**Who and why**
- Builders of small assembly machines need a guided pneumatic slide to push, insert and position small parts.
- The slides stand side by side in rows, so thin units save machine length.

**Performance**
- 10 mm bore, 20 mm stroke, powered both ways.
- At least 36 N useful force in the weaker direction at 6 bar.
- Filtered air, 1 to 10 bar; it must start unloaded at 1 bar.
- Payload 1 kg at 0.3 m/s, or 0.1 kg at 0.8 m/s, stopped at both ends without outside help.
- The tool must not turn or show free play.
- 10 million double strokes without adjustment.

**Size and mass**
- Width: at most 22 mm.
- Length retracted, with air fittings: at most 90 mm.
- Mass with fittings and sensors, without leads: at most 200 g.

**Interfaces**
- Machine, from the side: two M4 screws 23 mm apart.
- Machine, from below: four M4 threads, 24.5 x 13 mm.
- Tools, front: four M4 threads, 18 x 11 mm.
- Tools, top: four M4 threads, 30 x 9 mm.
- Air: M5 ports, 4 mm tube.
- An electrical signal at each end of the stroke: 24 V DC, 100 mA at most, on M8 three-pin plugs to IEC 61076-2-104.
- Tubes and leads leave at the rear, because neighbours stand on both sides.

**Environment**
- Indoors, with some oil mist.

**Volume, cost and maker**
- 3,000 a year.
- Works cost: at most €90.
- The maker is a small precision machining shop with a hand assembly bench. It has no hardening and no profile grinding, and can spend at most €15,000 on tooling.

The designer's answer:

## What the loads come to

A 10 mm piston has 78.5 mm². With a 3 mm rod, 71.5 mm² is left on the pulling side. At 6 bar that gives 47 N out and 42.9 N back; at 10 bar it pushes with 78.5 N. The 36 N target leaves under 7 N for friction, so friction governs the guide and the seals.

The harder load is the stop. I estimate the moving parts at 54 g. With 1 kg at 0.3 m/s the energy is 0.5 x 1.054 x 0.3² = 0.047 J; with 0.1 kg at 0.8 m/s it is 0.049 J. A 2 mm rubber ring should absorb this in about 0.65 mm, with a peak near 300 N at 6 bar and 317 N at 10 bar. These are estimates to be tested. I size the load path for 317 N.

## Stacking guide and cylinder inside 22 mm

A guide beside the cylinder, across the width, needs about 10 mm of bore, 3 mm of walls, 8 mm of guide and 6 mm of table: 27 mm against 22. A 40 mm guide in line with a 56 mm housing makes 96 mm before any fitting, against 90.

So the guide goes above the cylinder, in a channel in the housing's top edge. An L-shaped table covers the top and comes down in front to meet the rod. The housing is 20 mm wide and the table 19.6 mm. Retracted, the slide is 67 mm long, or 80.1 mm with fittings.

## A guide that doesn't eat the force

A tool on the table's top works 28.5 mm from the rod's axis. On a 40 mm plain guide with friction of 0.15, the loss is 2 x 28.5/40 x 0.15 = 21%, which leaves 33.7 N of the 42.9 N. That fails, so the guide must roll.

The shop can't harden or grind ball tracks, and sending them out works against €90. I buy a preloaded limited-stroke ball slide with 22 balls of 1.5 mm. At 213 N a ball and 45 degrees, it bears 22 x 213 x 0.707 = 3.3 kN; its pitching rating is 14 N m. The stop blow at the table's top asks at most 317 N x 28.5 mm = 9.0 N m. Its own stroke is 24 mm, so its stops stay clear of the 20 mm travel.

The bed sits in a 9.66 mm wide seat with a dowel and two M2.5 screws. The rail sits in a pocket under the table, held by two M3 screws from above.

## One blind bore, two rear ports

The housing carries the bore, air passages, guide seat and sensor slots. Milling the channel and slots from bar costs time on every piece. A die-casting tool would take much of the tooling money, and pores could leak into the bore. An extrusion die forms the long features in 6063-T6; the shop saws, machines and reams it before anodising.

A rear cap like the front one needs an 11.4 mm groove, reaching 5.7 mm from the axis. The upper M5 port comes in to 4.8 mm, so they collide. The bore is therefore blind, 48 mm deep, with one cap at the front.

The upper port feeds the rear chamber. The lower one feeds the front chamber through a 3.6 mm drilling. Both enter the bore through 1.5 mm holes: at 0.8 m/s, 78.5/1.77 x 0.8 gives 35 m/s there. Two plugged M5 side ports meet the same drillings.

The thinnest wall under pressure between the cylinder and a sensor slot is 1.6 mm, at the cap's 10.5 mm seat. At 10 bar it sees about 1 x 5.25/1.6 = 3.3 MPa.

## The piston stack

The rod is 303 stainless, ground to 2.97 mm, in a 3 mm sintered bronze bush. Two turned 6061-T6 halves, both tapped, clamp a ring magnet between them on its M2.5 end. A turned acetal band rides round the magnet, centres it and keeps the metal lands, 0.25 mm from the bore, from touching it. Two bought nitrile U-cups seal the piston.

The smallest rod section is the M2.5 thread: 317 N on 3.4 mm² is 93 MPa, below annealed 303's yield of about 240 MPa. Fatigue at the thread's root is still to be worked out. Beside it a 3 mm rod has no useful shoulder left, so each half takes its blow on its own thread. The front half has the shorter one: 1.75 mm, which shears on about 12 mm², at 26 MPa.

## Stopping without shock absorbers

Hydraulic absorbers would add length, adjustment and cost. At 0.05 J, moulded nitrile rings on the piston should be enough. Each touches on about 11 mm², so air reaches most of the piston at once. At 1 bar the weaker start has (71.5 - 11) x 0.1 = 6 N against an estimated 0.7 N of seal drag.

The rear ring lands on the bore's end. The front ring lands on the turned cap, round the bush: 317 N on 11 mm² is 29 MPa. The circlip's groove then carries about 50 MPa, on 0.2 mm depth round 91% of the ring.

## Joining rod and table without a fight

A rod fixed rigidly off the guide's line would load the bush. The table's hole is therefore 3.5 mm, which gives the rod's M3 thread 0.25 mm all round. Two nuts clamp the 3 mm of plate left under the front counterbore. They are tightened retracted, where the bush centres the rod. At 0.5 N m the clamp force is about 0.5/(0.2 x 0.003) = 830 N, well above the 317 N blow. On the M3 thread's 5.0 mm² that is 166 MPa. The twist of tightening brings it to about 220 MPa, close under annealed 303's yield, so the torque needs a test. Thread lock keeps the nuts from turning if the short joint settles.

The table is milled from 6063-T6 angle. At the front pair of top tool holes, counting only the 6 mm web, bending is 317 x 25.5/((19.6 - 8) x 6²/6) = 116 MPa, against a yield of about 170 MPa. But the stops bend it both ways, and 6063-T6's fatigue strength is only about 70 MPa, so its life isn't shown: the full section with its holes must be worked out, and the web thickened or the alloy changed if it fails. In steel the table's 12.6 cm³ would weigh 99 g instead of 34 g and take the slide to 240 g.

## Signals from the fixed side

Two sensors sit in round slots in one broad face, so no cable moves. Each moulded PA6 case holds a board with a reed contact and an LED under clear resin. The magnet should give about 18 mT at a contact that closes at 7 mT. A grub screw holds the case at its switching point. Leads leave at the rear to bought M8 plugs.

## Assembly and service

1. Plug the housing's drillings and press in the dowel.
2. Fit seal, bush and O-ring to the cap. Slide it onto the rod from the piston end, over a thin sleeve on the M2.5 thread, so the seal touches no thread.
3. Build and bond the piston, push it in with the cap, and fit the circlip.
4. Run on the inner rod nut and screw down the guide bed. Each bed screw lies open at one end of the rail's travel.
5. Slide the table on from the front, screw it to the rail and fit the front nut.
6. Add fittings and sensors.

For new piston seals, the table comes off, then the circlip. The rod seal sits behind its pressed bush and the bonded piston, so it isn't a service part. A socket in front and a spanner behind break the medium-strength thread lock on the nuts.

## Check against the brief

- **Bore and stroke:** met, 10 and 20 mm.
- **Force:** 42.9 N less an estimated 3.7 N of seal drag is 39.2 N, which leaves 3.2 N for the guide's own friction; both are to be tested. A 4 mm rod would give 39.6 - 3.7 = 35.9 N and miss the target by 0.1 N, before the guide's friction.
- **Start at 1 bar:** to be tested; 6 N stands against 0.7 N of seal drag and the guide's friction.
- **Payload and speed:** the energies fit the 0.05 J design value; cushions to be tested. The slide has no throttles, so the machine's air supply must hold these speeds.
- **No turning or play:** the preloaded guide serves this; to be tested.
- **10 million double strokes:** not shown; to be tested after fatigue sums for table and rod and a life sum for the guide.
- **Width:** met, 20 mm against 22.
- **Length:** met, 80.1 mm against 90.
- **Mass:** met by estimate, 175 g against 200.
- **Machine, tool, air and plug interfaces:** met, with two M4 screw holes 23 mm apart, M4 threads at 24.5 x 13, 18 x 11 and 30 x 9 mm, M5 ports for 4 mm tube and M8 three-pin plugs. Screws in the rear pair of top holes may go at most 6 mm deep, or they press on the rail; in the front pair they strike the guide bed beyond 7.7 mm.
- **End signals:** the contacts are rated 30 V and 100 mA; switching is to be tested.
- **Rear exits:** met; both fittings and both leads leave there.
- **Oil mist:** nitrile seals and potted boards serve this; to be tested.
- **3,000 a year and tooling:** one extrusion die and small moulds suit the volume; tooling not costed, so €15,000 isn't shown until they are quoted.
- **€90:** not costed. The bought guide, extrusion, single cap and rubber cushions serve it, but part prices and machining times must be added up.

Some weak spots remain:
- At 10 bar, a 1 kg tool's centre must stay within about 15 mm of the table's top, because 14 N m/317 N is 44 mm from the rod's axis. Whether the buyer can work with that is open; if not, the guide must be stronger.
- The cushions can't be adjusted.
- In a packed row, a neighbour covers the sensors' LEDs and grub screws, so the switching points must be set before mounting.
- Nothing holds a vertical load once the air is vented. A slide mounted upright needs a pilot-operated check valve, with a hand vent, screwed into the port whose air bears the load; its fit within the length and width limits, whether it opens at 1 bar and its price are still open, and how long the seals hold the load is to be tested.
- The circlip's groove, the piston's threads and the short nut joint rest on calculation and need impact tests.

The model doesn't yet have the check valve for upright mounting.

design.py (build123d, millimetres) builds the pieces and their assembly, and ends with product, the parts list, where each made piece names the folder of its shop programs. Its other words: bodies: what moves as one, the first standing still; joins: how the copies of a body hold; joints: a tree, each at 0 in the pose drawn; flexible: thin and springy; stops: copies that meet at the end of a range; couples: gears, screws, belts and cables; cables: drawn only; order: each copy with the way it comes from, and how far; show: about six seconds of the product at work; stands: false if it is held, hung or bolted down; mounted: what a wall, door or bench holds; planet: wheels on a carrier; in_place: wound, tied or threaded where it sits; carries: the load of its use; yearly: how many are made in a year; spec: the ratings, loads, sizes and flows of such a product; aside: pushed off its place meanwhile; drives: what moves each axis; tools: tool points with their payload. Part 1 of 2:

FILE: design.py
"""Narrow pneumatic mini slide: 10 mm bore, 20 mm stroke, caged ball guide, two slot sensors.

 x runs along the rod from the housing's front face to its rear,
y from the rod toward the table, z through the width."""
import math

from build123d import *


# ---- Axis
STROKE = 20
BORE = 10
ROD_D = 3  # a 4 mm rod would leave too little force on the pulling side
CLOSED_GAP = 4  # front plate to housing, retracted: room for the nut
OUT = 17.5
WORKING_BAR, HIGHEST_BAR = 6, 10

# ---- Threads and drills
PITCH = {1.6: 0.35, 2: 0.4, 2.5: 0.45, 3: 0.5, 4: 0.7, 5: 0.8, 8: 1}
DRILL_POINT = 140
TAP_MOUTH = 0.25  # countersink beyond the thread
EDGE = 0.3  # broken edges

# ---- Housing
LENGTH, WIDTH = 56, 20
BOTTOM, TOP = -17, 19.5
CORNER_R = 0.4
SLOT_D, SLOT_MOUTH, SLOT_SINK, SLOT_PITCH, SLOT_LIP_R = 4.3, 3.1, 2.3, 9.3, 0.25  # round slots for 4 mm sensors; the far face has the same
CHANNEL_W, CHANNEL_Y = 14.6, 17.3  # room for the rail
BED_Y, BED_PLAY = 14.5, 0.06  # seat of the guide bed
DOWEL_D, DOWEL_L, DOWEL_OUT = 2.5, 6, 1.5  # ISO 8734 pin that places the bed along its seat
DOWEL_SEAT_D, DOWEL_REAM, DOWEL_DRILL = 2.48, 5, 5.5
MOUNT_X, MOUNT_PITCH, MOUNT_D = 5, 23, 4.3  # for M4 socket screws, ISO 4762
MOUNT_HEAD_D, MOUNT_HEAD_DEPTH, MOUNT_MOUTH = 7.5, 4.5, 0.15
FOOT_XS, FOOT_PITCH, FOOT_M, FOOT_THREAD, FOOT_DRILL = (12, 36.5), 13, 4, 6, 8  # depths
BORE_END_D, BORE_END = 9.8, 0.6  # left unreamed behind the piston's travel
SEAT_D, SEAT_DEPTH = 10.5, 15  # for the cap; it runs on past the front cross drilling, so that the piston's lips pass clear of it
MOUTH_D, MOUTH_DEPTH = 11, 3  # wider than the cap's O-ring, which so passes clear of the circlip's groove
LEAD_ANGLE = 30  # cones from the mouth into the seat, and from the seat into the bore
CLIP_X, CLIP_GROOVE_D, CLIP_GROOVE_W = 1, 11.4, 1.1  # groove for DIN 472 11 x 1
PORT_M, PORT_THREAD, PORT_DRILL = 5, 5, 6.5  # M5 air ports, ISO 16030
EXTEND_Y, RETRACT_Y = 7.3, -12.3  # the lower fitting's collar stays inside the bottom face
EXTEND_D, EXTEND_DEPTH = 3, 13  # short air drilling
RETRACT_D, RETRACT_DEPTH = 3.6, 41  # long air drilling
SIDE_PORT_X, SIDE_PORT_PITCH, SIDE_PORT_MOUTH = 43.5, 20.5, 0.4
SIDE_PORT_THREAD, SIDE_PLUG_L = 7, 5
FRONT_FEED_X = 13.7
REAR_FEED_X, FEED_D = 47.2, 1.5  # cross drillings into the bore
SIDE_PLUG_SINK, FEED_PLUG_SINK = 0.7, 0.1
FEED_PLUG_L = 3  # a longer one would shut the long drilling; it bears 20 N
BUNG_D, BUNG_SEAT_D, BUNG_SEAT_DEPTH = 2.5, 2.45, 3.2  # pressed ball that shuts the rear cross drilling
SEAT_DRILL_D, BUNG_DRILL_DEPTH = 2.3, 3.8  # one drill for the seats of ball and dowel

# ---- Table, measured from its front face
TABLE_L, TABLE_W = 66.5, 19.6
PLATE_T, PLATE_BOTTOM = 7, -15.5
TABLE_UNDER, TABLE_TOP = 20, 28.5
POCKET_START, POCKET_DEPTH, POCKET_PLAY = 10.2, 2.5, 0.08
POCKET_LEAD = 0.5  # leads the rail in at the tail
TOOL_M, FRONT_HOLES = 4, (18, 11)
TOP_HOLE_XS, TOP_HOLE_PITCH = (16, 46), 9  # tooling holes
RAIL_X = 45  # middle of the rail
ROD_HOLE, NUT_ROOM_D, NUT_ROOM_DEPTH = 3.5, 12, 4  # the rod finds its own place in the plate before its two nuts clamp it; room for the front one and its socket
RAIL_SCREW_M, RAIL_SCREW_L, RAIL_SCREW_PITCH, RAIL_HOLE = 3, 8, 25, 3.4  # ISO 4762, from the table's top
RAIL_HEAD_ROOM, RAIL_HEAD_DEPTH = 6, 3.3

# ---- Ball guide: a limited-stroke precision slide, bought assembled and preloaded
# ISO 14728-2 gives 213 N a ball in these arches: 3.3 kN in all, and 14 N m in pitch.
RAIL_L, RAIL_W, RAIL_LOW = 40, 14, 18.3
GUIDE_STROKE = 24  # between its own stops, which the piston's travel and the cushions' give don't reach
RAIL_WEB, FLANK = 1.5, 1.6
GUIDE_EDGE, GUIDE_ROOT_R, GUIDE_GAP = 0.3, 0.5, 0.6
BALL_D, BALL_Y, BALL_COUNT, BALL_PITCH = 1.5, 19.1, 11, 2.5
ARCH_R = 0.52 * BALL_D  # gothic arches, which a ball touches at 45 degrees
BED_L, BED_TOP, BED_FLOOR = 40, 20.2, 1.7
BED_STOP_T, BED_STOP_TOP = 0.5, 20.8  # plates that shut the bed's tracks and stop the cage
BED_SCREW_M, BED_SCREW_L, BED_SCREW_PITCH = 2.5, 6, 29  # with the table off, each lies open at one end of the rail's travel
BED_HEAD_D, BED_HOLE, BED_SINK_D, BED_THREAD, BED_DRILL = 5.6, 2.9, 5.8, 5.2, 6.5  # for ISO 10642
CAGE_T, CAGE_R, CAGE_LOW, CAGE_TOP, CAGE_POCKET = 0.2, 0.2, 17.8, 20.6, 1.6
STOP_T, STOP_LOW = 1.2, 17.7
STOP_SEAT = 18.8
STOP_SCREW_X, STOP_SCREW_M, STOP_HEAD_D, STOP_HEAD_H = 2.3, 3, 5.6, 2.4  # from the rail's end
STOP_W, STOP_BLOCK_L, STOP_CLEAR, STOP_SCREW_L = 13.9, 10.5, 0.2, 3.5

# ---- Rod and piston
ROD_PLAY, ROD_SINK, ROD_THREAD = 0.03, 0.3, 10.2
ROD_NECK_D, ROD_NECK_W = 2.3, 1.1
ROD_SLOT_W, ROD_SLOT_DEPTH = 1, 1  # for a screwdriver
ROD_LEAD, ROD_LEAD_L = 0.2, 0.6  # at the shoulder: seal and bush go on from this end, over a sleeve on the spigot, and never cross the M3 thread
SPIGOT_M = 2.5  # threaded all along, for both piston halves
RUNOUT_D, RUNOUT = 2.6, 0.6  # room in the front half for the thread's run-out
SPIGOT_ROOM_D, SPIGOT_ROOM = 2.7, 3.3  # clears the thread in the rear half, which is tapped behind it
MAGNET_D, MAGNET_HOLE, MAGNET_T = 8, 3, 3
PISTON_D, FRONT_LAND, LAND = 9.5, 0.9, 0.8  # the lands stand 0.25 off the bore
HUB_D, HUB_L = 5.5, 1  # carries a pad
BOSS_D, BOSS_L = 8.2, 0.7  # clamps the magnet and carries the wear band
BAND_D, BAND_BORE, BAND_L, BAND_EDGE = 9.92, 8.24, 4.2, 0.15
PAD_D, PAD_T = 8.5, 2  # 90 Shore A: 0.05 J at 6 bar presses it 0.65 in, with 300 N
PAD_CROWN, VENTS, VENT_W, VENT_DEPTH = 0.4, 4, 1.5, 0.8  # at a stop the pad covers 11 mm2, and air reaches all the rest of the piston
# U-cups: each lip presses with 0.5 N at rest. Greased, the three seals drag 0.7 N at 1 bar and 3.7 N at 6 bar.
SEAL_BORE, SEAL_L, SEAL_GROOVE_W = 6, 2.2, 2.4
LIP_L, LIP_T, LIP_FLARE, HEEL_GAP = 1.2, 0.3, 0.15, 0.15

# ---- Front cap
CAP_X = 11.5  # its inner face, which stops the piston
CAP_PLAY, CAP_EDGE = 0.05, 0.1
CAP_HOLE, CAP_RECESS_D, CAP_RECESS = 3.2, 6, 0.7  # the wall round the hole backs the rod seal to 0.12 from the rod
GLAND_W, ROD_SEAL_L = 2.7, 2.5  # the seal lies in the bush's seat, which the bush then shuts
BUSH_D, BUSH_L, BUSH_EDGE = 6, 4, 0.2  # ISO 2795, as fitted: sold s7, it closes to 3 H7 in the H7 seat; the front pad lands on the cap round it
RING_BORE, RING_CORD = 8.5, 1
RING_AT, RING_GROOVE_D, RING_GROOVE_W = 2.4, 8.9, 1.4
CLIP_T, CLIP_B, CLIP_LUG, CLIP_HOLE, CLIP_GAP = 1, 1.5, 3.1, 1.2, 3.2  # DIN 472 11 x 1

# ---- Push-in fittings for 4 mm tube
TUBE_D, FITTING_D, FITTING_L = 4, 7.5, 9.9
WASHER_T, COLLAR_D, COLLAR_T, COLLAR_GAP, SLEEVE_D = 1.2, 9.2, 1.3, 0.7, 5.7
FITTING_THREAD, FITTING_KEY = 3.5, 2.5
SLEEVE_L, CATCH_L, GRIPPER_L, TUBE_SEAL_L, FITTING_ROOM = 3.6, 0.8, 1.2, 1.4, 6.5

# ---- Sensors, measured from the nose
SENSOR_L, SENSOR_D, SENSOR_RIB, SENSOR_RIB_TOP = 31, 4, 2.8, 2
GRUB_X, GRUB_M, GRUB_L = 2, 1.6, 4
TROUGH_X, TROUGH_W, TROUGH_FLOOR, TROUGH_RIM = 4, 2.5, -1, 1.25  # room for board and lead, shut at both ends and filled to its rim
BOARD_X, BOARD_L, BOARD_W, BOARD_T = 4.3, 16, 2.3, 0.8
REED_X, REED_D, REED_L, REED_PADS, REED_WIRE = 11.9, 1.2, 4.2, 5.2, 0.3
PARTS_W, PARTS_H = 1.7, 1.27
# Strain relief: 8 mm of the jacket lie in resin all round and between ribs, and 2 mm in the case's tail
JACKET_X, TAIL_X, TAIL_MOUTH, LEAD_RISE, LEAD_BED = 21, 29, 0.25, -0.2, 0.2
RIB_XS, RIB_W, RIB_GAP = (23.5, 26.5), 0.8, 1.9  # they squeeze the jacket by 0.3

# ---- Leads and M8 x 1 plugs, IEC 61076-2-104, measured from the plug's tip
LEAD_D, M8_L = 2.2, 42.5
CARRIER_D, CARRIER_L, CUP_D, CUP_DEPTH = 6.8, 2, 5.4, 6
PIN_D, PIN_CIRCLE, PIN_ANGLES = 1, 3.4, (0, 180, 90)  # pins 1 and 3 face each other and pin 4 stands between them, so the plug goes in one way only
M8_THREAD_END, KNURL_START, KNURL_END, M8_NUT_END = 7.2, 8.4, 12.8, 13.8
KNURL_D, KNURL_DEPTH, KNURL_TEETH, KNURL_ROWS = 9.5, 0.08, 32, 6
GRIP_START, GRIP_D, GRIP_BULGE, GRIP_BULGE_AT, GRIP_WAIST = 14.4, 8.4, 9.1, 21, 25.5
TAIL_D, TAIL_GROOVES = 6.7, (32.6, 34, 36.3, 39.4)
CORE_D, CORE_LAY, JOINT_D, JOINT_L = 0.6, 0.4, 4.6, 8  # the cores, and where the jacket ends in the plug
CORES = {"1": ("brown", 11.4, 0.25), "3": ("blue", 14.9, 0), "4": ("black", 13.5, 0.25)}  # for each pin: colour, and its pad on the board
M8_PLACES = (((-81.5, 78.7), -65, 0), ((-67.4, 91.5), -50.5, 90))  # tip, heading, roll
LEAD_WAYS = (  # x, y, heading, and the height where a lead is off the bench
    ((63, 3.8, -4, 1.4), (70.4, 1.5, -32), (76.7, -4.1, -53), (80.9, -14.2, -81), (74.9, -36.9, -122), (54.7, -54, -157), (29.7, -58.5, -178),
     (1.7, -61.3, -168), (-24.6, -70.2, -159), (-35, -72.4, -178), (-43.9, -70.7, 152), (-59, -53.5, 128), (-66.6, -46.9, 150),
     (-88.2, -36.5, 142), (-94.6, -21.7, 85), (-84.9, -1.1, 61), (-71.2, 17.9, 47, 1.5), (-64.6, 27, 66, 3)),
    ((51, -3.8, 0, 2.3), (56, -5.3, -35, 2.1), (59.3, -8.9, -56, 1.4), (63.4, -20.9, -96), (54.5, -31.5, -153), (29.5, -35.7, -179), (-27.7, -32, 179),
     (-37.3, -32.9, -169), (-59.7, -36.8, -179), (-66.2, -35.2, 143), (-70.8, -27.8, 126), (-81.6, -15.9, 103), (-75.7, -2.8, 47),
     (-59.6, 16.4, 51), (-42.5, 36.5, 62, 1.7), (-38.2, 48, 83, 3.4)))

# ---- Worked out
AXIS_Z = WIDTH / 2
TABLE_X = -(PLATE_T + CLOSED_GAP + OUT)
RAIL_TOP = TABLE_UNDER + POCKET_DEPTH
RAIL_INSIDE = RAIL_W - 2 * FLANK
BED_W = RAIL_INSIDE - 2 * GUIDE_GAP
BED_INSIDE = BED_W - 2 * FLANK
BALL_Z = (BED_W + GUIDE_GAP) / 2
ROLLING_R = BALL_D / 2 / math.sqrt(2)  # a ball touches the arches at 45 degrees
BED_X = TABLE_X + RAIL_X + OUT - STROKE / 2  # under the rail's middle at half stroke
BED_SCREW_XS = (BED_X - BED_SCREW_PITCH / 2, BED_X + BED_SCREW_PITCH / 2)
CAGE_X = (BED_X + TABLE_X + RAIL_X) / 2  # the cage travels half as far as the rail
CAGE_L = BED_L - GUIDE_STROKE / 2
CAGE_BRIDGE = CAGE_L - 2 * STOP_BLOCK_L
BALL_XS = [(k - (BALL_COUNT - 1) / 2) * BALL_PITCH for k in range(BALL_COUNT)]
CAP_FRONT = CLIP_X + CLIP_GROOVE_W
CAP_L, CAP_D, CAP_RIM_D = CAP_X - CAP_FRONT, SEAT_D - CAP_PLAY, MOUTH_D - CAP_PLAY
BUSH_AT = CAP_L - BUSH_L
GLAND_AT = BUSH_AT - GLAND_W
GROOVE_ZS = [BOSS_L + LAND + k * (SEAL_GROOVE_W + LAND) for k in range(2)]
FRONT_HALF_L, REAR_HALF_L = BOSS_L + FRONT_LAND, GROOVE_ZS[-1] + SEAL_GROOVE_W + LAND
MAGNET_OUT_X = CAP_X + PAD_T + FRONT_HALF_L + MAGNET_T / 2  # the magnet's middle at full extension
MAGNET_X = MAGNET_OUT_X + STROKE - OUT
PISTON_FRONT, PISTON_REAR = MAGNET_X - MAGNET_T / 2 - FRONT_HALF_L, MAGNET_X + MAGNET_T / 2 + REAR_HALF_L
BORE_DEPTH = PISTON_REAR + OUT + PAD_T  # blind; its end stops the piston
SPIGOT_L = PISTON_REAR - PISTON_FRONT + 2 * HUB_L - 0.2
ROD_X = TABLE_X + ROD_SINK
ROD_SHOULDER = PISTON_FRONT - HUB_L - ROD_X
SLOT_Z = WIDTH / 2 - SLOT_SINK
LIP_Y = SLOT_MOUTH / 2 + SLOT_LIP_R
SENSOR_LIFT = math.sqrt((SLOT_D / 2 + SLOT_LIP_R) ** 2 - LIP_Y**2) - math.sqrt((SENSOR_D / 2 + SLOT_LIP_R) ** 2 - LIP_Y**2)  # its screw lifts it against the lips
UP = (Align.CENTER, Align.CENTER, Align.MIN)
DOWN = (Align.CENTER, Align.CENTER, Align.MAX)
ALONG = (Align.MIN, Align.CENTER, Align.MIN)


def tap_drill(m):
    return round(m - PITCH[m], 2)


def point_of(d):
    """Length of a drill's point."""
    return d / 2 / math.tan(math.radians(DRILL_POINT / 2))


def cone_of(wide, narrow):
    """Length of a lead-in cone between two diameters."""
    return (wide - narrow) / 2 / math.tan(math.radians(LEAD_ANGLE))


def hole(*steps, mouth=0.0, flat=False):
    """A hole down from z = 0 in steps of (diameter, depth); each step ends in the drill's point unless flat."""
    outline, depth_before = [(0, 0), (steps[0][0] / 2 + mouth, 0)], mouth
    for k, ((d, depth), (d_next, _)) in enumerate(zip(steps, [*steps[1:], (0, 0)])):
        if k or mouth:
            outline.append((d / 2, -depth_before))
        outline.append((d / 2, -depth))
        depth_before = depth + (0 if flat else point_of(d - d_next))
    with BuildPart() as room:
        with BuildSketch(Plane.XZ):
            Polygon(*outline, (0, -depth_before), align=None)
        revolve(axis=Axis.Z)
    return room.part


def tapped(m, thread, *drilled, mouth=TAP_MOUTH):
    """A countersunk tapped hole, with the drilled steps below its thread."""
    return hole((m, thread), mouth=mouth, flat=True) + hole(*drilled)


def facing(normal, *points):
    """Places on a face, for holes that enter it."""
    return Locations(*[Plane(point, z_dir=normal) for point in points])


def rims(part, radius, z):
    """The circular edges of that radius at that height."""
    return [e for e in part.edges().filter_by(GeomType.CIRCLE) if abs(e.radius - radius) < 1e-4 and abs(e.arc_center.Z - z) < 1e-4]


def housing_section(seat_stock=0.0):
    """The extruded section in (y, z); the die leaves seat_stock on the guide bed's seat."""
    seat_w = BED_W + BED_PLAY - 2 * seat_stock
    with BuildSketch() as section:
        with Locations(((TOP + BOTTOM) / 2, 0)):
            RectangleRounded(TOP - BOTTOM, WIDTH, CORNER_R)
        with GridLocations(SLOT_PITCH, 2 * SLOT_Z, 2, 2):
            Circle(SLOT_D / 2, mode=Mode.SUBTRACT)
        with GridLocations(SLOT_PITCH, WIDTH, 2, 2):
            Rectangle(SLOT_MOUTH, 2 * SLOT_SINK, mode=Mode.SUBTRACT)
        fillet([v for v in section.vertices() if abs(abs(abs(v.X) - SLOT_PITCH / 2) - SLOT_MOUTH / 2) < 1e-4], SLOT_LIP_R)
        with Locations((TOP, 0)):
            Rectangle(2 * (TOP - CHANNEL_Y), CHANNEL_W, mode=Mode.SUBTRACT)
            fillet([v for v in section.vertices() if abs(abs(v.Y) - CHANNEL_W / 2) < 1e-4 and v.X > SLOT_PITCH], CORNER_R)
            Rectangle(2 * (TOP - BED_Y - seat_stock), seat_w, mode=Mode.SUBTRACT)
        chamfer([v for v in section.vertices() if abs(abs(v.Y) - seat_w / 2) < 1e-4 and abs(v.X - CHANNEL_Y) < 1e-4], 2 * EDGE + seat_stock)  # leads the bed in
    return section.sketch


def make_housing():
    """Origin: the front face, on the bore's axis."""
    with BuildPart() as housing:
        with BuildSketch(Plane.YZ):
            with Locations(((TOP + BOTTOM) / 2, 0)):
                RectangleRounded(TOP - BOTTOM, WIDTH, CORNER_R)
        extrude(amount=LENGTH)
        chamfer(housing.faces().filter_by(Axis.X).edges(), EDGE)
        extrude(Plane.YZ * housing_section(), LENGTH, dir=(1, 0, 0), mode=Mode.INTERSECT)
        # Cylinder bore, with the cap's seat and the circlip's groove
        with facing((-1, 0, 0), (0, 0, 0)):
            add(hole((MOUTH_D, MOUTH_DEPTH), (SEAT_D, SEAT_DEPTH), (BORE, BORE_DEPTH - BORE_END), (BORE_END_D, BORE_DEPTH), mouth=EDGE, flat=True), mode=Mode.SUBTRACT)
        for x, wide, narrow in ((MOUTH_DEPTH, MOUTH_D, SEAT_D), (SEAT_DEPTH, SEAT_D, BORE)):
            with facing((1, 0, 0), (x, 0, 0)):
                Cone(wide / 2, narrow / 2, cone_of(wide, narrow), align=UP, mode=Mode.SUBTRACT)
        with facing((1, 0, 0), (CLIP_X, 0, 0)):
            Cylinder(CLIP_GROOVE_D / 2, CLIP_GROOVE_W, align=UP, mode=Mode.SUBTRACT)
        # Rear ports and their drillings
        for y, drilling in ((EXTEND_Y, (EXTEND_D, EXTEND_DEPTH)), (RETRACT_Y, (RETRACT_D, RETRACT_DEPTH))):
            with facing((1, 0, 0), (LENGTH, y, 0)):
                add(tapped(PORT_M, PORT_THREAD, (tap_drill(PORT_M), PORT_DRILL), drilling), mode=Mode.SUBTRACT)
        # Side ports, which meet those drillings
        with facing((0, 0, 1), *[(SIDE_PORT_X, side * SIDE_PORT_PITCH / 2, WIDTH / 2) for side in (1, -1)]):
            add(tapped(PORT_M, SIDE_PORT_THREAD, (tap_drill(PORT_M), WIDTH / 2), mouth=SIDE_PORT_MOUTH), mode=Mode.SUBTRACT)
        # Cross drillings into the front and the rear chamber
        with facing((0, -1, 0), (FRONT_FEED_X, BOTTOM, 0)):
            add(tapped(PORT_M, PORT_THREAD, (tap_drill(PORT_M), PORT_DRILL), (FEED_D, -BOTTOM - BORE / 2 + 0.5)), mode=Mode.SUBTRACT)
        with facing((0, 1, 0), (REAR_FEED_X, BED_Y, 0)):
            add(hole((BUNG_SEAT_D, BUNG_SEAT_DEPTH), mouth=TAP_MOUTH, flat=True), mode=Mode.SUBTRACT)
            add(hole((SEAT_DRILL_D, BUNG_DRILL_DEPTH), (FEED_D, BED_Y - BORE / 2 + 0.5)), mode=Mode.SUBTRACT)
        # Mounting holes and the tapped holes in the bottom; the far face is counterbored too
        for side in (1, -1):
            with facing((0, 0, side), *[(MOUNT_X, y * MOUNT_PITCH / 2, side * WIDTH / 2) for y in (1, -1)]):
                add(hole((MOUNT_HEAD_D, MOUNT_HEAD_DEPTH), mouth=MOUNT_MOUTH, flat=True), mode=Mode.SUBTRACT)
                with Locations((0, 0, -MOUNT_HEAD_DEPTH)):
                    add(hole((MOUNT_D, WIDTH / 2), mouth=TAP_MOUTH, flat=True), mode=Mode.SUBTRACT)
        with facing((0, -1, 0), *[(x, BOTTOM, side * FOOT_PITCH / 2) for x in FOOT_XS for side in (1, -1)]):
            add(tapped(FOOT_M, FOOT_THREAD, (tap_drill(FOOT_M), FOOT_DRILL)), mode=Mode.SUBTRACT)
        # Screws and dowel of the guide bed
        with facing((0, 1, 0), *[(x, BED_Y, 0) for x in BED_SCREW_XS]):
            add(tapped(BED_SCREW_M, BED_THREAD, (tap_drill(BED_SCREW_M), BED_DRILL)), mode=Mode.SUBTRACT)
        with facing((0, 1, 0), (BED_X, BED_Y, 0)):
            add(hole((DOWEL_SEAT_D, DOWEL_REAM), mouth=TAP_MOUTH, flat=True) + hole((SEAT_DRILL_D, DOWEL_DRILL)), mode=Mode.SUBTRACT)
    return housing.part


TABLE_OUTLINE = [(0, PLATE_BOTTOM), (PLATE_T, PLATE_BOTTOM), (PLATE_T, TABLE_UNDER), (TABLE_L, TABLE_UNDER), (TABLE_L, TABLE_TOP), (0, TABLE_TOP)]
FRONT_HOLE_PLACES = [(a * FRONT_HOLES[0] / 2, b * FRONT_HOLES[1] / 2) for a, b in ((1, 1), (1, -1), (-1, -1), (-1, 1))]
TOP_HOLE_PLACES = [(x, side * TOP_HOLE_PITCH / 2) for x in TOP_HOLE_XS for side in (1, -1)]
RAIL_SCREW_XS = (RAIL_X - RAIL_SCREW_PITCH / 2, RAIL_X + RAIL_SCREW_PITCH / 2)


def make_table():
    """Origin: the front face, on the rod's axis."""
    with BuildPart() as table:
        with BuildSketch():
            Polygon(*TABLE_OUTLINE, align=None)
        extrude(amount=TABLE_W / 2, both=True)
        chamfer(table.faces().filter_by(Axis.Z).edges(), EDGE)
        # Round-ended pocket that locates the rail, open at the tail
        with BuildSketch(Plane.XZ.offset(-TABLE_UNDER)):
            with Locations((POCKET_START + TABLE_L, 0)):
                SlotOverall(2 * TABLE_L, RAIL_W + POCKET_PLAY)
        extrude(amount=-POCKET_DEPTH, mode=Mode.SUBTRACT)
        chamfer([e for e in table.edges().filter_by(Axis.Y).group_by(Axis.X)[-1] if abs(e.length - POCKET_DEPTH) < 1e-4], POCKET_LEAD)
        # The rod's hole and four tooling holes in the front plate
        with facing((-1, 0, 0), (0, 0, 0)):
            add(hole((NUT_ROOM_D, NUT_ROOM_DEPTH), (ROD_HOLE, PLATE_T), mouth=EDGE, flat=True), mode=Mode.SUBTRACT)
        with facing((-1, 0, 0), *[(0, y, z) for y, z in FRONT_HOLE_PLACES]):
            add(hole((TOOL_M, PLATE_T), mouth=TAP_MOUTH, flat=True), mode=Mode.SUBTRACT)
        # Tooling holes and the rail's screws in the long leg
        leg = TABLE_TOP - RAIL_TOP
        with facing((0, 1, 0), *[(x, TABLE_TOP, z) for x, z in TOP_HOLE_PLACES]):
            add(hole((TOOL_M, leg), mouth=TAP_MOUTH, flat=True), mode=Mode.SUBTRACT)
        with facing((0, 1, 0), *[(x, TABLE_TOP, 0) for x in RAIL_SCREW_XS]):
            add(hole((RAIL_HEAD_ROOM, RAIL_HEAD_DEPTH), (RAIL_HOLE, leg), mouth=EDGE, flat=True), mode=Mode.SUBTRACT)
    return table.part


def channel(width, inside, back, floor, rim):
    """A U in (y, z) about the balls' height, from its back over its floor to its rims."""
    with BuildSketch() as section:
        with Locations(((back + rim) / 2 - BALL_Y, 0)):
            Rectangle(abs(rim - back), width)
        chamfer([v for v in section.vertices() if abs(v.X + BALL_Y - back) < 1e-4], GUIDE_EDGE)
        with Locations((rim - BALL_Y, 0)):
            RectangleRounded(2 * abs(rim - floor), inside, GUIDE_ROOT_R, mode=Mode.SUBTRACT)
    return section.sketch


def tracks(outward):
    """Both gothic arches in (y, z): the rail's lie outside the balls (1), the bed's inside (-1)."""
    shift = (ARCH_R - BALL_D / 2) / math.sqrt(2)
    with BuildSketch() as arches:
        for y, mode in ((shift, Mode.ADD), (-shift, Mode.INTERSECT)):
            add([Pos(y, side * (BALL_Z - outward * shift)) * Face(Wire.make_circle(ARCH_R)) for side in (1, -1)], mode=mode)
    return arches.sketch


def make_guide_rail():
    """The moving channel under the table. Origin: its middle, at the balls' height."""
    with BuildPart() as rail:
        extrude(Plane.YZ * channel(RAIL_W, RAIL_INSIDE, RAIL_TOP, RAIL_TOP - RAIL_WEB, RAIL_LOW), RAIL_L / 2, both=True)
        extrude(Plane.YZ * tracks(1), RAIL_L / 2, both=True, mode=Mode.SUBTRACT)
        with BuildSketch(Plane.XZ):
            with GridLocations(RAIL_SCREW_PITCH, 0, 2, 1):
                Circle(RAIL_HOLE / 2)
            with GridLocations(RAIL_L - 2 * STOP_SCREW_X, 0, 2, 1):
                Circle(STOP_SCREW_M / 2)
        extrude(amount=BALL_Y - RAIL_TOP, mode=Mode.SUBTRACT)
    return rail.part


def make_guide_bed():
    """The fixed channel in the housing, with its two end plates; the stops' screw heads pass between its flanks. Origin as the rail's."""
    floor = BED_Y + BED_FLOOR
    with BuildPart() as bed:
        extrude(Plane.YZ * channel(BED_W, BED_INSIDE, BED_Y, floor, BED_TOP), BED_L / 2, both=True)
        extrude(Plane.YZ * tracks(-1), BED_L / 2, both=True, mode=Mode.SUBTRACT)
        for way in (1, -1):
            extrude(Plane.YZ.offset(way * BED_L / 2) * channel(BED_W, BED_INSIDE, BED_Y, floor, BED_STOP_TOP), BED_STOP_T, dir=(way, 0, 0))
        with facing((0, 1, 0), *[(x - BED_X, floor - BALL_Y, 0) for x in BED_SCREW_XS]):
            CounterSinkHole(BED_HOLE / 2, BED_SINK_D / 2, BED_FLOOR, counter_sink_angle=90)
        with facing((0, -1, 0), (0, BED_Y - BALL_Y, 0)):
            add(hole((DOWEL_D + 2 * BED_PLAY, BED_FLOOR), mouth=EDGE, flat=True), mode=Mode.SUBTRACT)
    return bed.part


def make_ball_cage():
    """A folded strip that straddles the bed and spaces both rows. The bed's end plates and the rail's end stops keep every ball between both tracks. Origin as the rail's."""
    half, top, low = BALL_Z + CAGE_T / 2, CAGE_TOP - BALL_Y, CAGE_LOW - BALL_Y
    with BuildPart() as cage:
        with BuildSketch(Plane.YZ):
            with Locations((low, 0)):
                RectangleRounded(2 * (top - low), 2 * half, CAGE_R + CAGE_T)
                RectangleRounded(2 * (top - low - CAGE_T), 2 * (half - CAGE_T), CAGE_R, mode=Mode.SUBTRACT)
                Rectangle(2 * (top - low), 4 * half, align=(Align.MAX, Align.CENTER), mode=Mode.SUBTRACT)
        extrude(amount=CAGE_L / 2, both=True)
        with BuildSketch():
            with Locations(*[(x, 0) for x in BALL_XS]):
                Circle(CAGE_POCKET / 2)
        extrude(amount=half, both=True, mode=Mode.SUBTRACT)
        # Notches for the end stops' blocks
        with BuildSketch(Plane.XZ):
            with GridLocations(CAGE_L, 0, 2, 1):
                RectangleRounded(CAGE_L - CAGE_BRIDGE, BED_INSIDE, GUIDE_ROOT_R)
        extrude(amount=-top, mode=Mode.SUBTRACT)
    return cage.part


STOP_NUT_X = (RAIL_L - RAIL_SCREW_PITCH) / 2


def make_end_stop():
    """Shuts one end of the rail and passes over the bed; its block is tapped for a screw from the table. Origin: the rail's end, at the balls' height."""
    with BuildPart() as stop:
        with BuildSketch(Plane.YZ):
            with Locations((STOP_LOW - BALL_Y, 0)):
                Rectangle(RAIL_TOP - GUIDE_EDGE - STOP_LOW, STOP_W, align=(Align.MIN, Align.CENTER))
                Rectangle(BED_STOP_TOP + STOP_CLEAR - STOP_LOW, BED_W + 2 * STOP_CLEAR, align=(Align.MIN, Align.CENTER), mode=Mode.SUBTRACT)
        extrude(amount=-STOP_T)
        with BuildSketch(Plane.XZ.offset(BALL_Y - STOP_SEAT)) as block:
            with Locations((-STOP_T, 0)):
                Rectangle(STOP_T + STOP_BLOCK_L, BED_INSIDE - 2 * STOP_CLEAR, align=(Align.MIN, Align.CENTER))
            fillet(block.vertices().group_by(Axis.X)[-1], GUIDE_ROOT_R)
            with Locations((STOP_SCREW_X, 0)):
                Circle(STOP_SCREW_M / 2 + 0.05, mode=Mode.SUBTRACT)
            with Locations((STOP_NUT_X, 0)):
                Circle(RAIL_SCREW_M / 2, mode=Mode.SUBTRACT)
        extrude(amount=STOP_SEAT - RAIL_TOP + RAIL_WEB)
    return stop.part


def make_piston_rod():
    """Along z from its front end."""
    end = ROD_SHOULDER + SPIGOT_L
    with BuildPart() as rod:
        Cylinder(ROD_D / 2, ROD_THREAD, align=UP)  # M3
        Cylinder(ROD_NECK_D / 2, ROD_THREAD + ROD_NECK_W, align=UP)
        with Locations((0, 0, ROD_SHOULDER)):
            Cylinder((ROD_D - ROD_PLAY) / 2, ROD_SHOULDER - ROD_THREAD - ROD_NECK_W, align=DOWN)
            Cylinder(SPIGOT_M / 2, SPIGOT_L, align=UP)  # M2.5
        chamfer(rims(rod, ROD_D / 2, 0), 0.6 * PITCH[ROD_D])
        chamfer(rims(rod, SPIGOT_M / 2, end), 0.6 * PITCH[SPIGOT_M])
        chamfer(rims(rod, (ROD_D - ROD_PLAY) / 2, ROD_THREAD + ROD_NECK_W), EDGE)
        chamfer(rims(rod, (ROD_D - ROD_PLAY) / 2, ROD_SHOULDER), ROD_LEAD, ROD_LEAD_L, reference=rod.faces().filter_by(Plane.XY).sort_by_distance((0, ROD_D / 2, ROD_SHOULDER))[0])
        Box(2 * ROD_D, ROD_SLOT_W, ROD_SLOT_DEPTH, align=UP, mode=Mode.SUBTRACT)
    return rod.part


def piston_half(length):
    """Along z from the face that bears on the magnet."""
    with BuildPart() as half:
        Cylinder(BOSS_D / 2, BOSS_L, align=UP)
        with Locations((0, 0, length)):
            Cylinder(PISTON_D / 2, length - BOSS_L, align=DOWN)
            Cylinder(HUB_D / 2, HUB_L, align=UP)
        chamfer(rims(half, PISTON_D / 2, length) + rims(half, HUB_D / 2, length + HUB_L), EDGE)
        chamfer(rims(half, BOSS_D / 2, 0), BAND_EDGE)
    return half.part


def make_front_piston_half():
    """Tapped M2.5 and bonded; it runs up to the end of the spigot's thread."""
    with BuildPart() as half:
        add(piston_half(FRONT_HALF_L))
        with facing((0, 0, -1), (0, 0, 0)):
            add(hole((SPIGOT_M, FRONT_HALF_L + HUB_L), mouth=TAP_MOUTH, flat=True), mode=Mode.SUBTRACT)
        with Locations((0, 0, FRONT_HALF_L + HUB_L)):
            add(hole((RUNOUT_D, RUNOUT), flat=True), mode=Mode.SUBTRACT)
    return half.part


def make_rear_piston_half():
    """Carries both seals; tapped M2.5 and sealed with thread lock, it clamps the stack."""
    with BuildPart() as half:
        add(piston_half(REAR_HALF_L))
        with Locations(*[(0, 0, z) for z in GROOVE_ZS]):
            add(ring(BORE, SEAL_BORE, SEAL_GROOVE_W), mode=Mode.SUBTRACT)
        with facing((0, 0, -1), (0, 0, 0)):
            add(hole((SPIGOT_ROOM_D, SPIGOT_ROOM), (SPIGOT_M, REAR_HALF_L + HUB_L), mouth=TAP_MOUTH), mode=Mode.SUBTRACT)
    return half.part


def ring(outside, inside, length):
    with BuildPart() as part:
        with BuildSketch():
            Circle(outside / 2)
            Circle(inside / 2, mode=Mode.SUBTRACT)
        extrude(amount=length)
    return part.part


def make_wear_band():
    """Rides on the bosses of both halves, round the magnet, and keeps the piston's metal off the bore."""
    with BuildPart() as band:
        add(ring(BAND_D, BAND_BORE, BAND_L))
        chamfer(rims(band, BAND_D / 2, 0) + rims(band, BAND_D / 2, BAND_L), BAND_EDGE)
    return band.part


def make_cushion_pad():
    """Along z from its bonded face; it lands on narrow crowns, and the vents between them let the air in."""
    with BuildPart() as pad:
        add(ring(PAD_D, HUB_D, PAD_T))
        fillet(rims(pad, PAD_D / 2, PAD_T) + rims(pad, HUB_D / 2, PAD_T), PAD_CROWN)
        with BuildSketch(Plane.XY.offset(PAD_T)):
            with PolarLocations((PAD_D + HUB_D) / 4, VENTS):
                Rectangle(PAD_D - HUB_D, VENT_W)
        extrude(amount=-VENT_DEPTH, mode=Mode.SUBTRACT)
    return pad.part


def make_ring_magnet():
    with BuildPart() as magnet:
        add(ring(MAGNET_D, MAGNET_HOLE, MAGNET_T))
        chamfer(magnet.edges().filter_by(GeomType.CIRCLE), 0.2)
    return magnet.part


def cup_side(wall, way, length, heel_gap):
    """One side of a U-cup's section, from its heel over the lip's tip to the root of the hollow; way points toward the wall."""
    heel, tip, root = wall - way * heel_gap, wall + way * LIP_FLARE, length - LIP_L
    return [(heel, 0), (heel, root), (tip, length - 0.2), (tip, length), (tip - way * LIP_T, length), (heel - way * (LIP_T + 0.05), root)]


def make_piston_seal():
    """Along z from its heel, which sits on the groove's floor and stays off the bore; drawn free."""
    with BuildPart() as seal:
        with BuildSketch(Plane.XZ):
            Polygon(*cup_side(BORE / 2, 1, SEAL_L, HEEL_GAP), *cup_side(SEAL_BORE / 2, -1, SEAL_L, 0)[::-1], align=None)
        revolve(axis=Axis.Z)
    return seal.part


def make_front_cap():
    """Along z from its outer face; its rim lies between the circlip and the housing's cone."""
    rim = MOUTH_DEPTH - CAP_FRONT
    with BuildPart() as cap:
        Cylinder(CAP_D / 2, CAP_L, align=UP)
        Cylinder(CAP_RIM_D / 2, rim, align=UP)
        with Locations((0, 0, rim)):
            Cone(CAP_RIM_D / 2, CAP_D / 2, cone_of(CAP_RIM_D, CAP_D), align=UP)
        chamfer(rims(cap, CAP_RIM_D / 2, 0), CAP_EDGE)
        chamfer(rims(cap, CAP_D / 2, CAP_L), EDGE)
        with Locations((0, 0, RING_AT)):
            add(ring(MOUTH_D, RING_GROOVE_D, RING_GROOVE_W), mode=Mode.SUBTRACT)
        with Locations((0, 0, CAP_L)):
            add(hole((BUSH_D, CAP_L - GLAND_AT), (CAP_HOLE, CAP_L), mouth=CAP_EDGE, flat=True), mode=Mode.SUBTRACT)  # one seat for bush and seal
        with facing((0, 0, -1), (0, 0, 0)):
            add(hole((CAP_RECESS_D, CAP_RECESS), flat=True), mode=Mode.SUBTRACT)
    return cap.part


def make_rod_bush():
    with BuildPart() as bush:
        add(ring(BUSH_D, ROD_D, BUSH_L))
        chamfer(bush.edges().filter_by(GeomType.CIRCLE), BUSH_EDGE)
    return bush.part


def make_rod_seal():
    """Along z from its heel: a wiping edge outward, two lips toward the piston; drawn free."""
    *inside, (heel, _) = cup_side(ROD_D / 2, -1, ROD_SEAL_L, HEEL_GAP)[::-1]
    with BuildPart() as seal:
        with BuildSketch(Plane.XZ):
            Polygon(*cup_side(BUSH_D / 2, 1, ROD_SEAL_L, 0), *inside, (heel, LIP_T), (ROD_D / 2 - ROD_PLAY, 0), align=None)
        revolve(axis=Axis.Z)
    return seal.part


def make_cap_o_ring():
    with BuildPart() as o_ring:
        Torus((RING_GROOVE_D + SEAT_D) / 4, RING_CORD / 2)  # stretched into its groove
    return o_ring.part


def make_circlip():
    outer = CLIP_GROOVE_D / 2
    reach, across = outer - CLIP_LUG + CLIP_HOLE, CLIP_GAP / 2 + CLIP_HOLE  # a plier hole from the ring's middle, and from the gap's
    turn = math.asin(across / reach)
    with BuildPart() as clip:
        with BuildSketch() as flat:
            Circle(outer + CLIP_B)
            with Locations((0, -0.2 * CLIP_B)):
                Circle(outer - 0.8 * CLIP_B, mode=Mode.SUBTRACT)
            with Locations(Rot(0, 0, math.degrees(turn)) * Pos(-CLIP_GAP / 4, -outer)):
                Rectangle(2 * CLIP_HOLE + CLIP_GAP / 2, 2 * CLIP_LUG)
            mirror(about=Plane.YZ)
            Circle(outer, mode=Mode.INTERSECT)
            Rectangle(CLIP_GAP, 2 * outer, align=(Align.CENTER, Align.MAX), mode=Mode.SUBTRACT)
            fillet(flat.vertices(), 0.2 * CLIP_B)
            with Locations(*[(side * across, -reach * math.cos(turn)) for side in (-1, 1)]):
                Circle(CLIP_HOLE / 2, mode=Mode.SUBTRACT)
        extrude(amount=CLIP_T)
    return clip.part


def make_ball(d):
    with BuildPart() as ball:
        Sphere(d / 2)
    return ball.part


def hex_socket(key, depth):
    with BuildPart() as socket:
        with BuildSketch():
            RegularPolygon(key / 2, 6, major_radius=False)
        extrude(amount=-depth)
    return socket.part


def make_set_screw(m, length, key):
    with BuildPart() as screw:
        Cylinder(m / 2, length, align=DOWN)
        chamfer(rims(screw, m / 2, -length), 0.12 * m)
        chamfer(rims(screw, m / 2, 0), 0.06 * m)
        add(hex_socket(key, 0.4 * length), mode=Mode.SUBTRACT)
    return screw.part


def make_dowel():
    with BuildPart() as dowel:
        Cylinder(DOWEL_D / 2, DOWEL_L, align=UP)
        chamfer(dowel.edges().filter_by(GeomType.CIRCLE), 0.1 * DOWEL_D)
    return dowel.part


def make_stop_screw():
    with BuildPart() as screw:
        Cylinder(STOP_HEAD_D / 2, STOP_HEAD_H, align=UP)
        fillet(rims(screw, STOP_HEAD_D / 2, STOP_HEAD_H), 0.8 * STOP_HEAD_H)
        Cylinder(STOP_SCREW_M / 2, STOP_SCREW_L, align=DOWN)
        with Locations((0, 0, STOP_HEAD_H)):
            for turn in (0, 90):
                Box(3, 0.6, 1.4, rotation=(0, 0, turn), align=DOWN, mode=Mode.SUBTRACT)  # cross recess
    return screw.part


def make_rail_screw(head_d=5.5, key=2.5):
    with BuildPart() as screw:
        Cylinder(head_d / 2, RAIL_SCREW_M, align=UP)
        Cylinder(RAIL_SCREW_M / 2, RAIL_SCREW_L, align=DOWN)
        chamfer(rims(screw, head_d / 2, RAIL_SCREW_M) + rims(screw, RAIL_SCREW_M / 2, -RAIL_SCREW_L), 0.1 * RAIL_SCREW_M)
        with Locations((0, 0, RAIL_SCREW_M)):
            add(hex_socket(key, 0.55 * RAIL_SCREW_M), mode=Mode.SUBTRACT)
    return screw.part


def make_bed_screw(key=1.5):
    with BuildPart() as screw:
        Cone(BED_SCREW_M / 2, BED_HEAD_D / 2, (BED_HEAD_D - BED_SCREW_M) / 2, align=DOWN)
        Cylinder(BED_SCREW_M / 2, BED_SCREW_L, align=DOWN)
        chamfer(rims(screw, BED_SCREW_M / 2, -BED_SCREW_L), 0.1 * BED_SCREW_M)
        add(hex_socket(key, 0.45 * BED_SCREW_M), mode=Mode.SUBTRACT)
    return screw.part


def make_rod_nut(flats=5.5, height=2.4):
    with BuildPart() as nut:
        with BuildSketch():
            RegularPolygon(flats / 2, 6, major_radius=False)
        extrude(amount=height)
        with BuildSketch(Plane.XZ):
            Polygon((ROD_D / 2, 0), (flats / 2, 0), (flats / 2 + 1, 0.7), (flats / 2 + 1, height - 0.7), (flats / 2, height), (ROD_D / 2, height), align=None)
        revolve(axis=Axis.Z, mode=Mode.INTERSECT)
    return nut.part


FITTING_TOP = WASHER_T + FITTING_L
GRIPPER_Z = FITTING_TOP - SLEEVE_L - GRIPPER_L


def make_fitting_body():
    """All parts of a fitting stand along z from the port's face."""
    with BuildPart() as body:
        with Locations((0, 0, WASHER_T)):
            Cylinder(FITTING_D / 2, FITTING_L, align=UP)
            Cylinder(PORT_M / 2, WASHER_T + FITTING_THREAD, align=DOWN)
        fillet(rims(body, FITTING_D / 2, FITTING_TOP), 0.4)
        chamfer(rims(body, PORT_M / 2, -FITTING_THREAD), 0.6 * PITCH[PORT_M])
        with Locations((0, 0, FITTING_TOP)):
            add(hole((SLEEVE_D + 0.1, SLEEVE_L), (TUBE_D + 0.1, FITTING_L - 0.8), flat=True), mode=Mode.SUBTRACT)
            add(hex_socket(FITTING_KEY, FITTING_TOP + FITTING_THREAD), mode=Mode.SUBTRACT)
        with Locations((0, 0, GRIPPER_Z - TUBE_SEAL_L)):
            Cylinder(FITTING_ROOM / 2, TUBE_SEAL_L + GRIPPER_L + CATCH_L, align=UP, mode=Mode.SUBTRACT)
    return body.part


def make_fitting_washer():
    with BuildPart() as washer:
        add(ring(FITTING_D, PORT_M, WASHER_T))
        fillet(rims(washer, FITTING_D / 2, 0) + rims(washer, FITTING_D / 2, WASHER_T), 0.2)
    return washer.part


def make_fitting_collar():
    with BuildPart() as collar:
        with Locations((0, 0, FITTING_TOP + COLLAR_GAP)):
            Cylinder(SLEEVE_D / 2, COLLAR_GAP + SLEEVE_L, align=DOWN)
            Cylinder(COLLAR_D / 2, COLLAR_T, align=UP)
        with Locations((0, 0, FITTING_TOP - SLEEVE_L)):
            Cylinder(FITTING_ROOM / 2 - 0.05, CATCH_L, align=UP)  # keeps the collar in the body
        fillet(rims(collar, COLLAR_D / 2, FITTING_TOP + COLLAR_GAP + COLLAR_T), EDGE)
        with Locations((0, 0, FITTING_TOP + COLLAR_GAP + COLLAR_T)):
            add(hole((TUBE_D + 0.1, FITTING_L), mouth=EDGE), mode=Mode.SUBTRACT)
    return collar.part


def make_fitting_gripper():
    tip, rim, top = TUBE_D / 2 - 0.1, FITTING_ROOM / 2, GRIPPER_Z + GRIPPER_L
    with BuildPart() as gripper:
        with BuildSketch(Plane.XZ):
            Polygon((rim, top), (rim - 0.6, top), (tip, GRIPPER_Z + 0.4), (tip + 0.15, GRIPPER_Z + 0.25), (rim - 0.5, top - 0.2), (rim - 0.2, top - 0.2),
                    (rim - 0.2, GRIPPER_Z), (rim, GRIPPER_Z), align=None)
        revolve(axis=Axis.Z)
        with Locations((0, 0, GRIPPER_Z)):
            for turn in (0, 60, 120):
                Box(FITTING_ROOM - 1.2, 0.3, GRIPPER_L, rotation=(0, 0, turn), align=UP, mode=Mode.SUBTRACT)  # six teeth
    return gripper.part


def make_fitting_seal():
    inside, cord = TUBE_D / 2 - 0.1, FITTING_ROOM / 2 - TUBE_D / 2 + 0.25
    with BuildPart() as seal:
        with Locations((0, 0, GRIPPER_Z - TUBE_SEAL_L / 2)):
            Torus(inside + cord / 2, cord / 2)
    return seal.part


def sensor_trough():
    """The open room between the sensor's nose and its tail: flat under the board, round and ribbed for the lead."""
    with BuildPart() as trough:
        with Locations((TROUGH_X, 0, TROUGH_FLOOR)):
            Box(TAIL_X - TROUGH_X, TROUGH_W, TROUGH_RIM - TROUGH_FLOOR, align=ALONG)
        with BuildSketch(Plane.YZ.offset(JACKET_X)):
            with Locations((0, LEAD_RISE - LEAD_D / 2 - LEAD_BED + TROUGH_W / 2)):
                Circle(TROUGH_W / 2 - 0.01)
        extrude(amount=TAIL_X - JACKET_X)
        with Locations(*[(x, side * (RIB_GAP + TROUGH_W) / 2) for x in RIB_XS for side in (1, -1)]):
            Box(RIB_W, TROUGH_W, SENSOR_D, mode=Mode.SUBTRACT)
    return trough.part


LEAD_PLACE = Plane.YZ.offset(SENSOR_L) * Pos(0, LEAD_RISE)


def sensor_moulding(screw_hole):
    """Along x from its nose; the rib and the trough point up, into the slot's mouth."""
    with BuildPart() as case:
        with BuildSketch(Plane.YZ):
            Circle(SENSOR_D / 2)
            Rectangle(SENSOR_RIB, SENSOR_RIB_TOP, align=(Align.CENTER, Align.MIN))
        extrude(amount=SENSOR_L)
        with BuildSketch(Plane.XZ) as side:
            Rectangle(SENSOR_L, SENSOR_D, align=(Align.MIN, Align.CENTER))
            chamfer(side.vertices().group_by(Axis.X)[0], EDGE)  # leads it into the slot
            with Locations((TROUGH_X, TROUGH_RIM)):
                Rectangle(TAIL_X - TROUGH_X, SENSOR_D, align=Align.MIN, mode=Mode.SUBTRACT)
        extrude(amount=SENSOR_D, both=True, mode=Mode.INTERSECT)
        add(sensor_trough(), mode=Mode.SUBTRACT)
        with Locations((GRUB_X, 0, 0)):
            Cylinder(screw_hole / 2, 2 * SENSOR_D, mode=Mode.SUBTRACT)
    return case.part


def make_sensor_case():
    """The lead fills the hole in its tail, which so dams the resin and takes the lead's bending."""
    with BuildPart() as case:
        add(sensor_moulding(GRUB_M))
        with Locations(LEAD_PLACE):
            add(hole((LEAD_D, SENSOR_L - TAIL_X), mouth=TAIL_MOUTH, flat=True), mode=Mode.SUBTRACT)
    return case.part


def make_sensor_board():
    with BuildPart() as board:
        Box(BOARD_L, BOARD_W, BOARD_T, align=ALONG)
    return board.part


def make_reed_contact():
    """A glass capsule along x, lying on z = 0, with its leads bent down to the pads."""
    with BuildPart() as reed:
        with Locations((0, 0, REED_D / 2 + 0.05)):
            Cylinder(REED_D / 2, REED_L, rotation=(0, 90, 0))
            fillet(reed.edges().filter_by(GeomType.CIRCLE), 0.3 * REED_D)
            Box(REED_PADS + REED_WIRE, REED_WIRE, REED_WIRE)
        with GridLocations(REED_PADS, 0, 2, 1):
            Box(REED_WIRE, REED_WIRE, REED_D / 2, align=UP)
    return reed.part


BOARD_PLACE = Pos(BOARD_X, 0, TROUGH_FLOOR)


def make_sensor_potting():
    """Clear resin, which seals the board, bonds 55 mm2 of the jacket and lets the LED be seen."""
    with BuildPart() as potting:
        add(sensor_trough())
        with Locations(BOARD_PLACE):
            add(make_sensor_board(), mode=Mode.SUBTRACT)
            Box(JACKET_X - BOARD_X, PARTS_W, BOARD_T + PARTS_H, align=ALONG, mode=Mode.SUBTRACT)
        with Locations(LEAD_PLACE):
            Cylinder(LEAD_D / 2, SENSOR_L - JACKET_X, align=DOWN, mode=Mode.SUBTRACT)
    return potting.part

def make_plug_carrier():
    """All parts of a plug stand along z from its tip."""
    with BuildPart() as carrier:
        Cylinder(CARRIER_D / 2, CARRIER_L, align=UP)
        fillet(rims(carrier, CARRIER_D / 2, 0), EDGE)
        Cylinder(CARRIER_D / 2 - EDGE, GRIP_START, align=UP)
        Cylinder(CUP_D / 2, CUP_DEPTH, align=UP, mode=Mode.SUBTRACT)
        with Locations(*[Rot(0, 0, a) * Pos(PIN_CIRCLE / 2, 0) for a in PIN_ANGLES]):
            Cylinder(PIN_D / 2, GRIP_START, align=UP, mode=Mode.SUBTRACT)
    return carrier.part


def make_plug_pin():
    with BuildPart() as pin:
        with Locations((0, 0, GRIP_START)):
            Cylinder(PIN_D / 2, GRIP_START - 0.6, align=DOWN)
        fillet(pin.edges().sort_by(Axis.Z)[0], 0.4)
    return pin.part


def make_plug_nut():
    crest, root, pitch = 4.05, 3.6, PITCH[8]
    turns = [CARRIER_L + k * pitch for k in range(int((M8_THREAD_END - CARRIER_L) / pitch))]
    thread = [point for z in turns for point in ((root, z), (crest, z + pitch / 2))]  # as rounded rings
    with BuildPart() as nut:
        with BuildSketch(Plane.XZ) as side:
            Polygon((CARRIER_D / 2 - EDGE, CARRIER_L), *thread, (root, turns[-1] + pitch), (KNURL_D / 2 - KNURL_DEPTH, KNURL_START),
                    (KNURL_D / 2 - KNURL_DEPTH, M8_NUT_END), (CARRIER_D / 2 - EDGE, M8_NUT_END), align=None)
            fillet([v for v in side.vertices() if v.X >= root and v.Y > CARRIER_L], 0.25)
        revolve(axis=Axis.Z)
        # Diamond knurl: staggered rows of small pyramids
        step, across = (KNURL_END - KNURL_START) / (KNURL_ROWS + 1), math.pi * (KNURL_D - 2 * KNURL_DEPTH) / KNURL_TEETH
        with BuildPart(mode=Mode.PRIVATE) as diamond:
            for height, size in ((-0.03, 0.96), (KNURL_DEPTH, 0.15)):
                with BuildSketch(Plane.YZ.offset(KNURL_D / 2 - KNURL_DEPTH + height)):
                    Polygon((size * across / 2, 0), (0, size * step), (-size * across / 2, 0), (0, -size * step), align=None)
            loft(ruled=True)
        with Locations(*[Pos(0, 0, KNURL_START + (row + 1) * step) * Rot(0, 0, (k + row / 2) * 360 / KNURL_TEETH) for row in range(KNURL_ROWS) for k in range(KNURL_TEETH)]):
            add(diamond.part)
    return nut.part


def make_plug_grip():
    with BuildPart() as grip:
        with BuildSketch(Plane.XZ) as side:
            Polygon((0, GRIP_START), (GRIP_D / 2, GRIP_START), (GRIP_D / 2, GRIP_WAIST), (TAIL_D / 2 - 0.2, TAIL_GROOVES[0]),
                    (TAIL_D / 2 - 0.5, TAIL_GROOVES[0]), (TAIL_D / 2 - 0.5, M8_L - 0.5), (0, M8_L - 0.5), align=None)
            fillet([v for v in side.vertices() if v.Y == GRIP_WAIST], 25)
            # Ribbed strain relief
            for a, b in zip(TAIL_GROOVES, (*TAIL_GROOVES[1:], M8_L)):
                with Locations((TAIL_D / 2 - 1.1, (a + b) / 2)):
                    RectangleRounded(2.2, b - a, min(1, 0.45 * (b - a)))
        revolve(axis=Axis.Z)
        # A swell on two sides for the fingers
        for z, wide in ((GRIP_BULGE_AT - 4, GRIP_D - 0.6), (GRIP_BULGE_AT, GRIP_BULGE), (GRIP_BULGE_AT + 4, GRIP_D - 0.6)):
            with BuildSketch(Plane.XY.offset(z)):
                Ellipse(wide / 2, GRIP_D / 2 - 0.6)
        loft()
        with Locations((0, 0, GRIP_START)):
            Cylinder(LEAD_D / 2 + 0.05, M8_L, align=UP, mode=Mode.SUBTRACT)
            Cone(JOINT_D / 2, LEAD_D / 2 + 0.1, JOINT_L, align=UP, mode=Mode.SUBTRACT)
    return grip.part


# ---- Places
def along_x(x, y=0.0, way=1):
    """Lays a round piece's z along the rod, backward or forward."""
    return Pos(x, y, AXIS_Z) * Rot(0, 90 * way, 0)


def along_y(x, y, way=1):
    return Pos(x, y, AXIS_Z) * Rot(-90 * way, 0, 0)


def on_guide(x, z=0.0):
    return Pos(x, BALL_Y, AXIS_Z + z)


FITTING_PLACES = [along_x(LENGTH, y) for y in (EXTEND_Y, RETRACT_Y)]
# The upper sensor signals "retracted", the lower one "extended"; both lie in the slots of the far face
SENSOR_PLACES = [Pos(x - REED_X, y, AXIS_Z - SLOT_Z - SENSOR_LIFT) * Rot(180, 0, 0)
                 for x, y in ((MAGNET_OUT_X + STROKE, SLOT_PITCH / 2), (MAGNET_OUT_X, -SLOT_PITCH / 2))]
GRUB_TOP = GRUB_L - math.sqrt((SLOT_D / 2) ** 2 - (0.38 * GRUB_M) ** 2) - SENSOR_LIFT  # its tip bears on the slot's bottom
PLUG_PLACES = [Pos(*tip, KNURL_D / 2) * Rot(0, 0, heading) * Rot(0, 90, 0) * Rot(0, 0, 90 + roll) for tip, heading, roll in M8_PLACES]

if __name__ == "__main__":
    ball, stop, stop_screw, rail_screw, bed_screw = make_ball(BALL_D), make_end_stop(), make_stop_screw(), make_rail_screw(), make_bed_screw()
    rod_nut, seal, pad = make_rod_nut(), make_piston_seal(), make_cushion_pad()
    port_plug, grub = make_set_screw(PORT_M, SIDE_PLUG_L, 2.5), make_set_screw(GRUB_M, GRUB_L, 0.7)
    body, washer, collar, gripper, tube_seal = make_fitting_body(), make_fitting_washer(), make_fitting_collar(), make_fitting_gripper(), make_fitting_seal()
    case, board, reed, potting = make_sensor_case(), make_sensor_board(), make_reed_contact(), make_sensor_potting()
    carrier, pin, plug_nut, grip = make_plug_carrier(), make_plug_pin(), make_plug_nut(), make_plug_grip()
    assembly = Compound(children=[
        Pos(0, 0, AXIS_Z) * make_housing(),  # Housing-1
        Pos(TABLE_X, 0, AXIS_Z) * make_table(),  # Table-1
        on_guide(TABLE_X + RAIL_X) * make_guide_rail(),  # Guide rail-1
        on_guide(BED_X) * make_guide_bed(),  # Guide bed-1
        on_guide(CAGE_X) * make_ball_cage(),  # Ball cage-1
        *[on_guide(CAGE_X + x, side * BALL_Z) * ball for side in (1, -1) for x in BALL_XS],  # Guide ball
        on_guide(TABLE_X + RAIL_X - RAIL_L / 2) * stop,  # End stop-1
        on_guide(TABLE_X + RAIL_X + RAIL_L / 2) * Rot(0, 180, 0) * stop,  # End stop-2
        *[along_y(TABLE_X + RAIL_X + way * (RAIL_L / 2 - STOP_SCREW_X), STOP_SEAT, -1) * stop_screw for way in (-1, 1)],  # Stop screw
        *[along_y(TABLE_X + x, TABLE_TOP - RAIL_HEAD_DEPTH) * rail_screw for x in RAIL_SCREW_XS],  # Rail screw
        *[along_y(x, BED_Y + BED_FLOOR - (BED_SINK_D - BED_HEAD_D) / 2) * bed_screw for x in BED_SCREW_XS],  # Bed screw
        along_y(BED_X, BED_Y + DOWEL_OUT - DOWEL_L) * make_dowel(),  # Bed dowel-1
        along_x(ROD_X) * make_piston_rod(),  # Piston rod-1
        *[along_x(TABLE_X + x, way=way) * Rot(0, 0, 30) * rod_nut for x, way in ((PLATE_T, 1), (NUT_ROOM_DEPTH, -1))],  # Rod nut
        along_x(MAGNET_X - MAGNET_T / 2, way=-1) * make_front_piston_half(),  # Front piston half-1
        along_x(MAGNET_X + MAGNET_T / 2) * make_rear_piston_half(),  # Rear piston half-1
        along_x(MAGNET_X - MAGNET_T / 2) * make_ring_magnet(),  # Ring magnet-1
        along_x(MAGNET_X - BAND_L / 2) * make_wear_band(),  # Wear band-1
        *[along_x(MAGNET_X + MAGNET_T / 2 + GROOVE_ZS[1] + z, way=way) * seal for z, way in ((-LAND, -1), (0, 1))],  # Piston seal
        *[along_x(x, way=way) * pad for x, way in ((PISTON_FRONT, -1), (PISTON_REAR, 1))],  # Cushion pad
        along_x(CAP_FRONT) * make_front_cap(),  # Front cap-1
        along_x(CAP_FRONT + GLAND_AT) * make_rod_seal(),  # Rod seal-1
        along_x(CAP_FRONT + BUSH_AT) * make_rod_bush(),  # Rod bush-1
        along_x(CAP_FRONT + RING_AT + RING_GROOVE_W / 2) * make_cap_o_ring(),  # Cap O-ring-1
        along_x(CAP_FRONT - CLIP_T) * make_circlip(),  # Circlip-1
        *[Pos(SIDE_PORT_X, side * SIDE_PORT_PITCH / 2, WIDTH - SIDE_PLUG_SINK) * port_plug for side in (1, -1)],  # Port plug
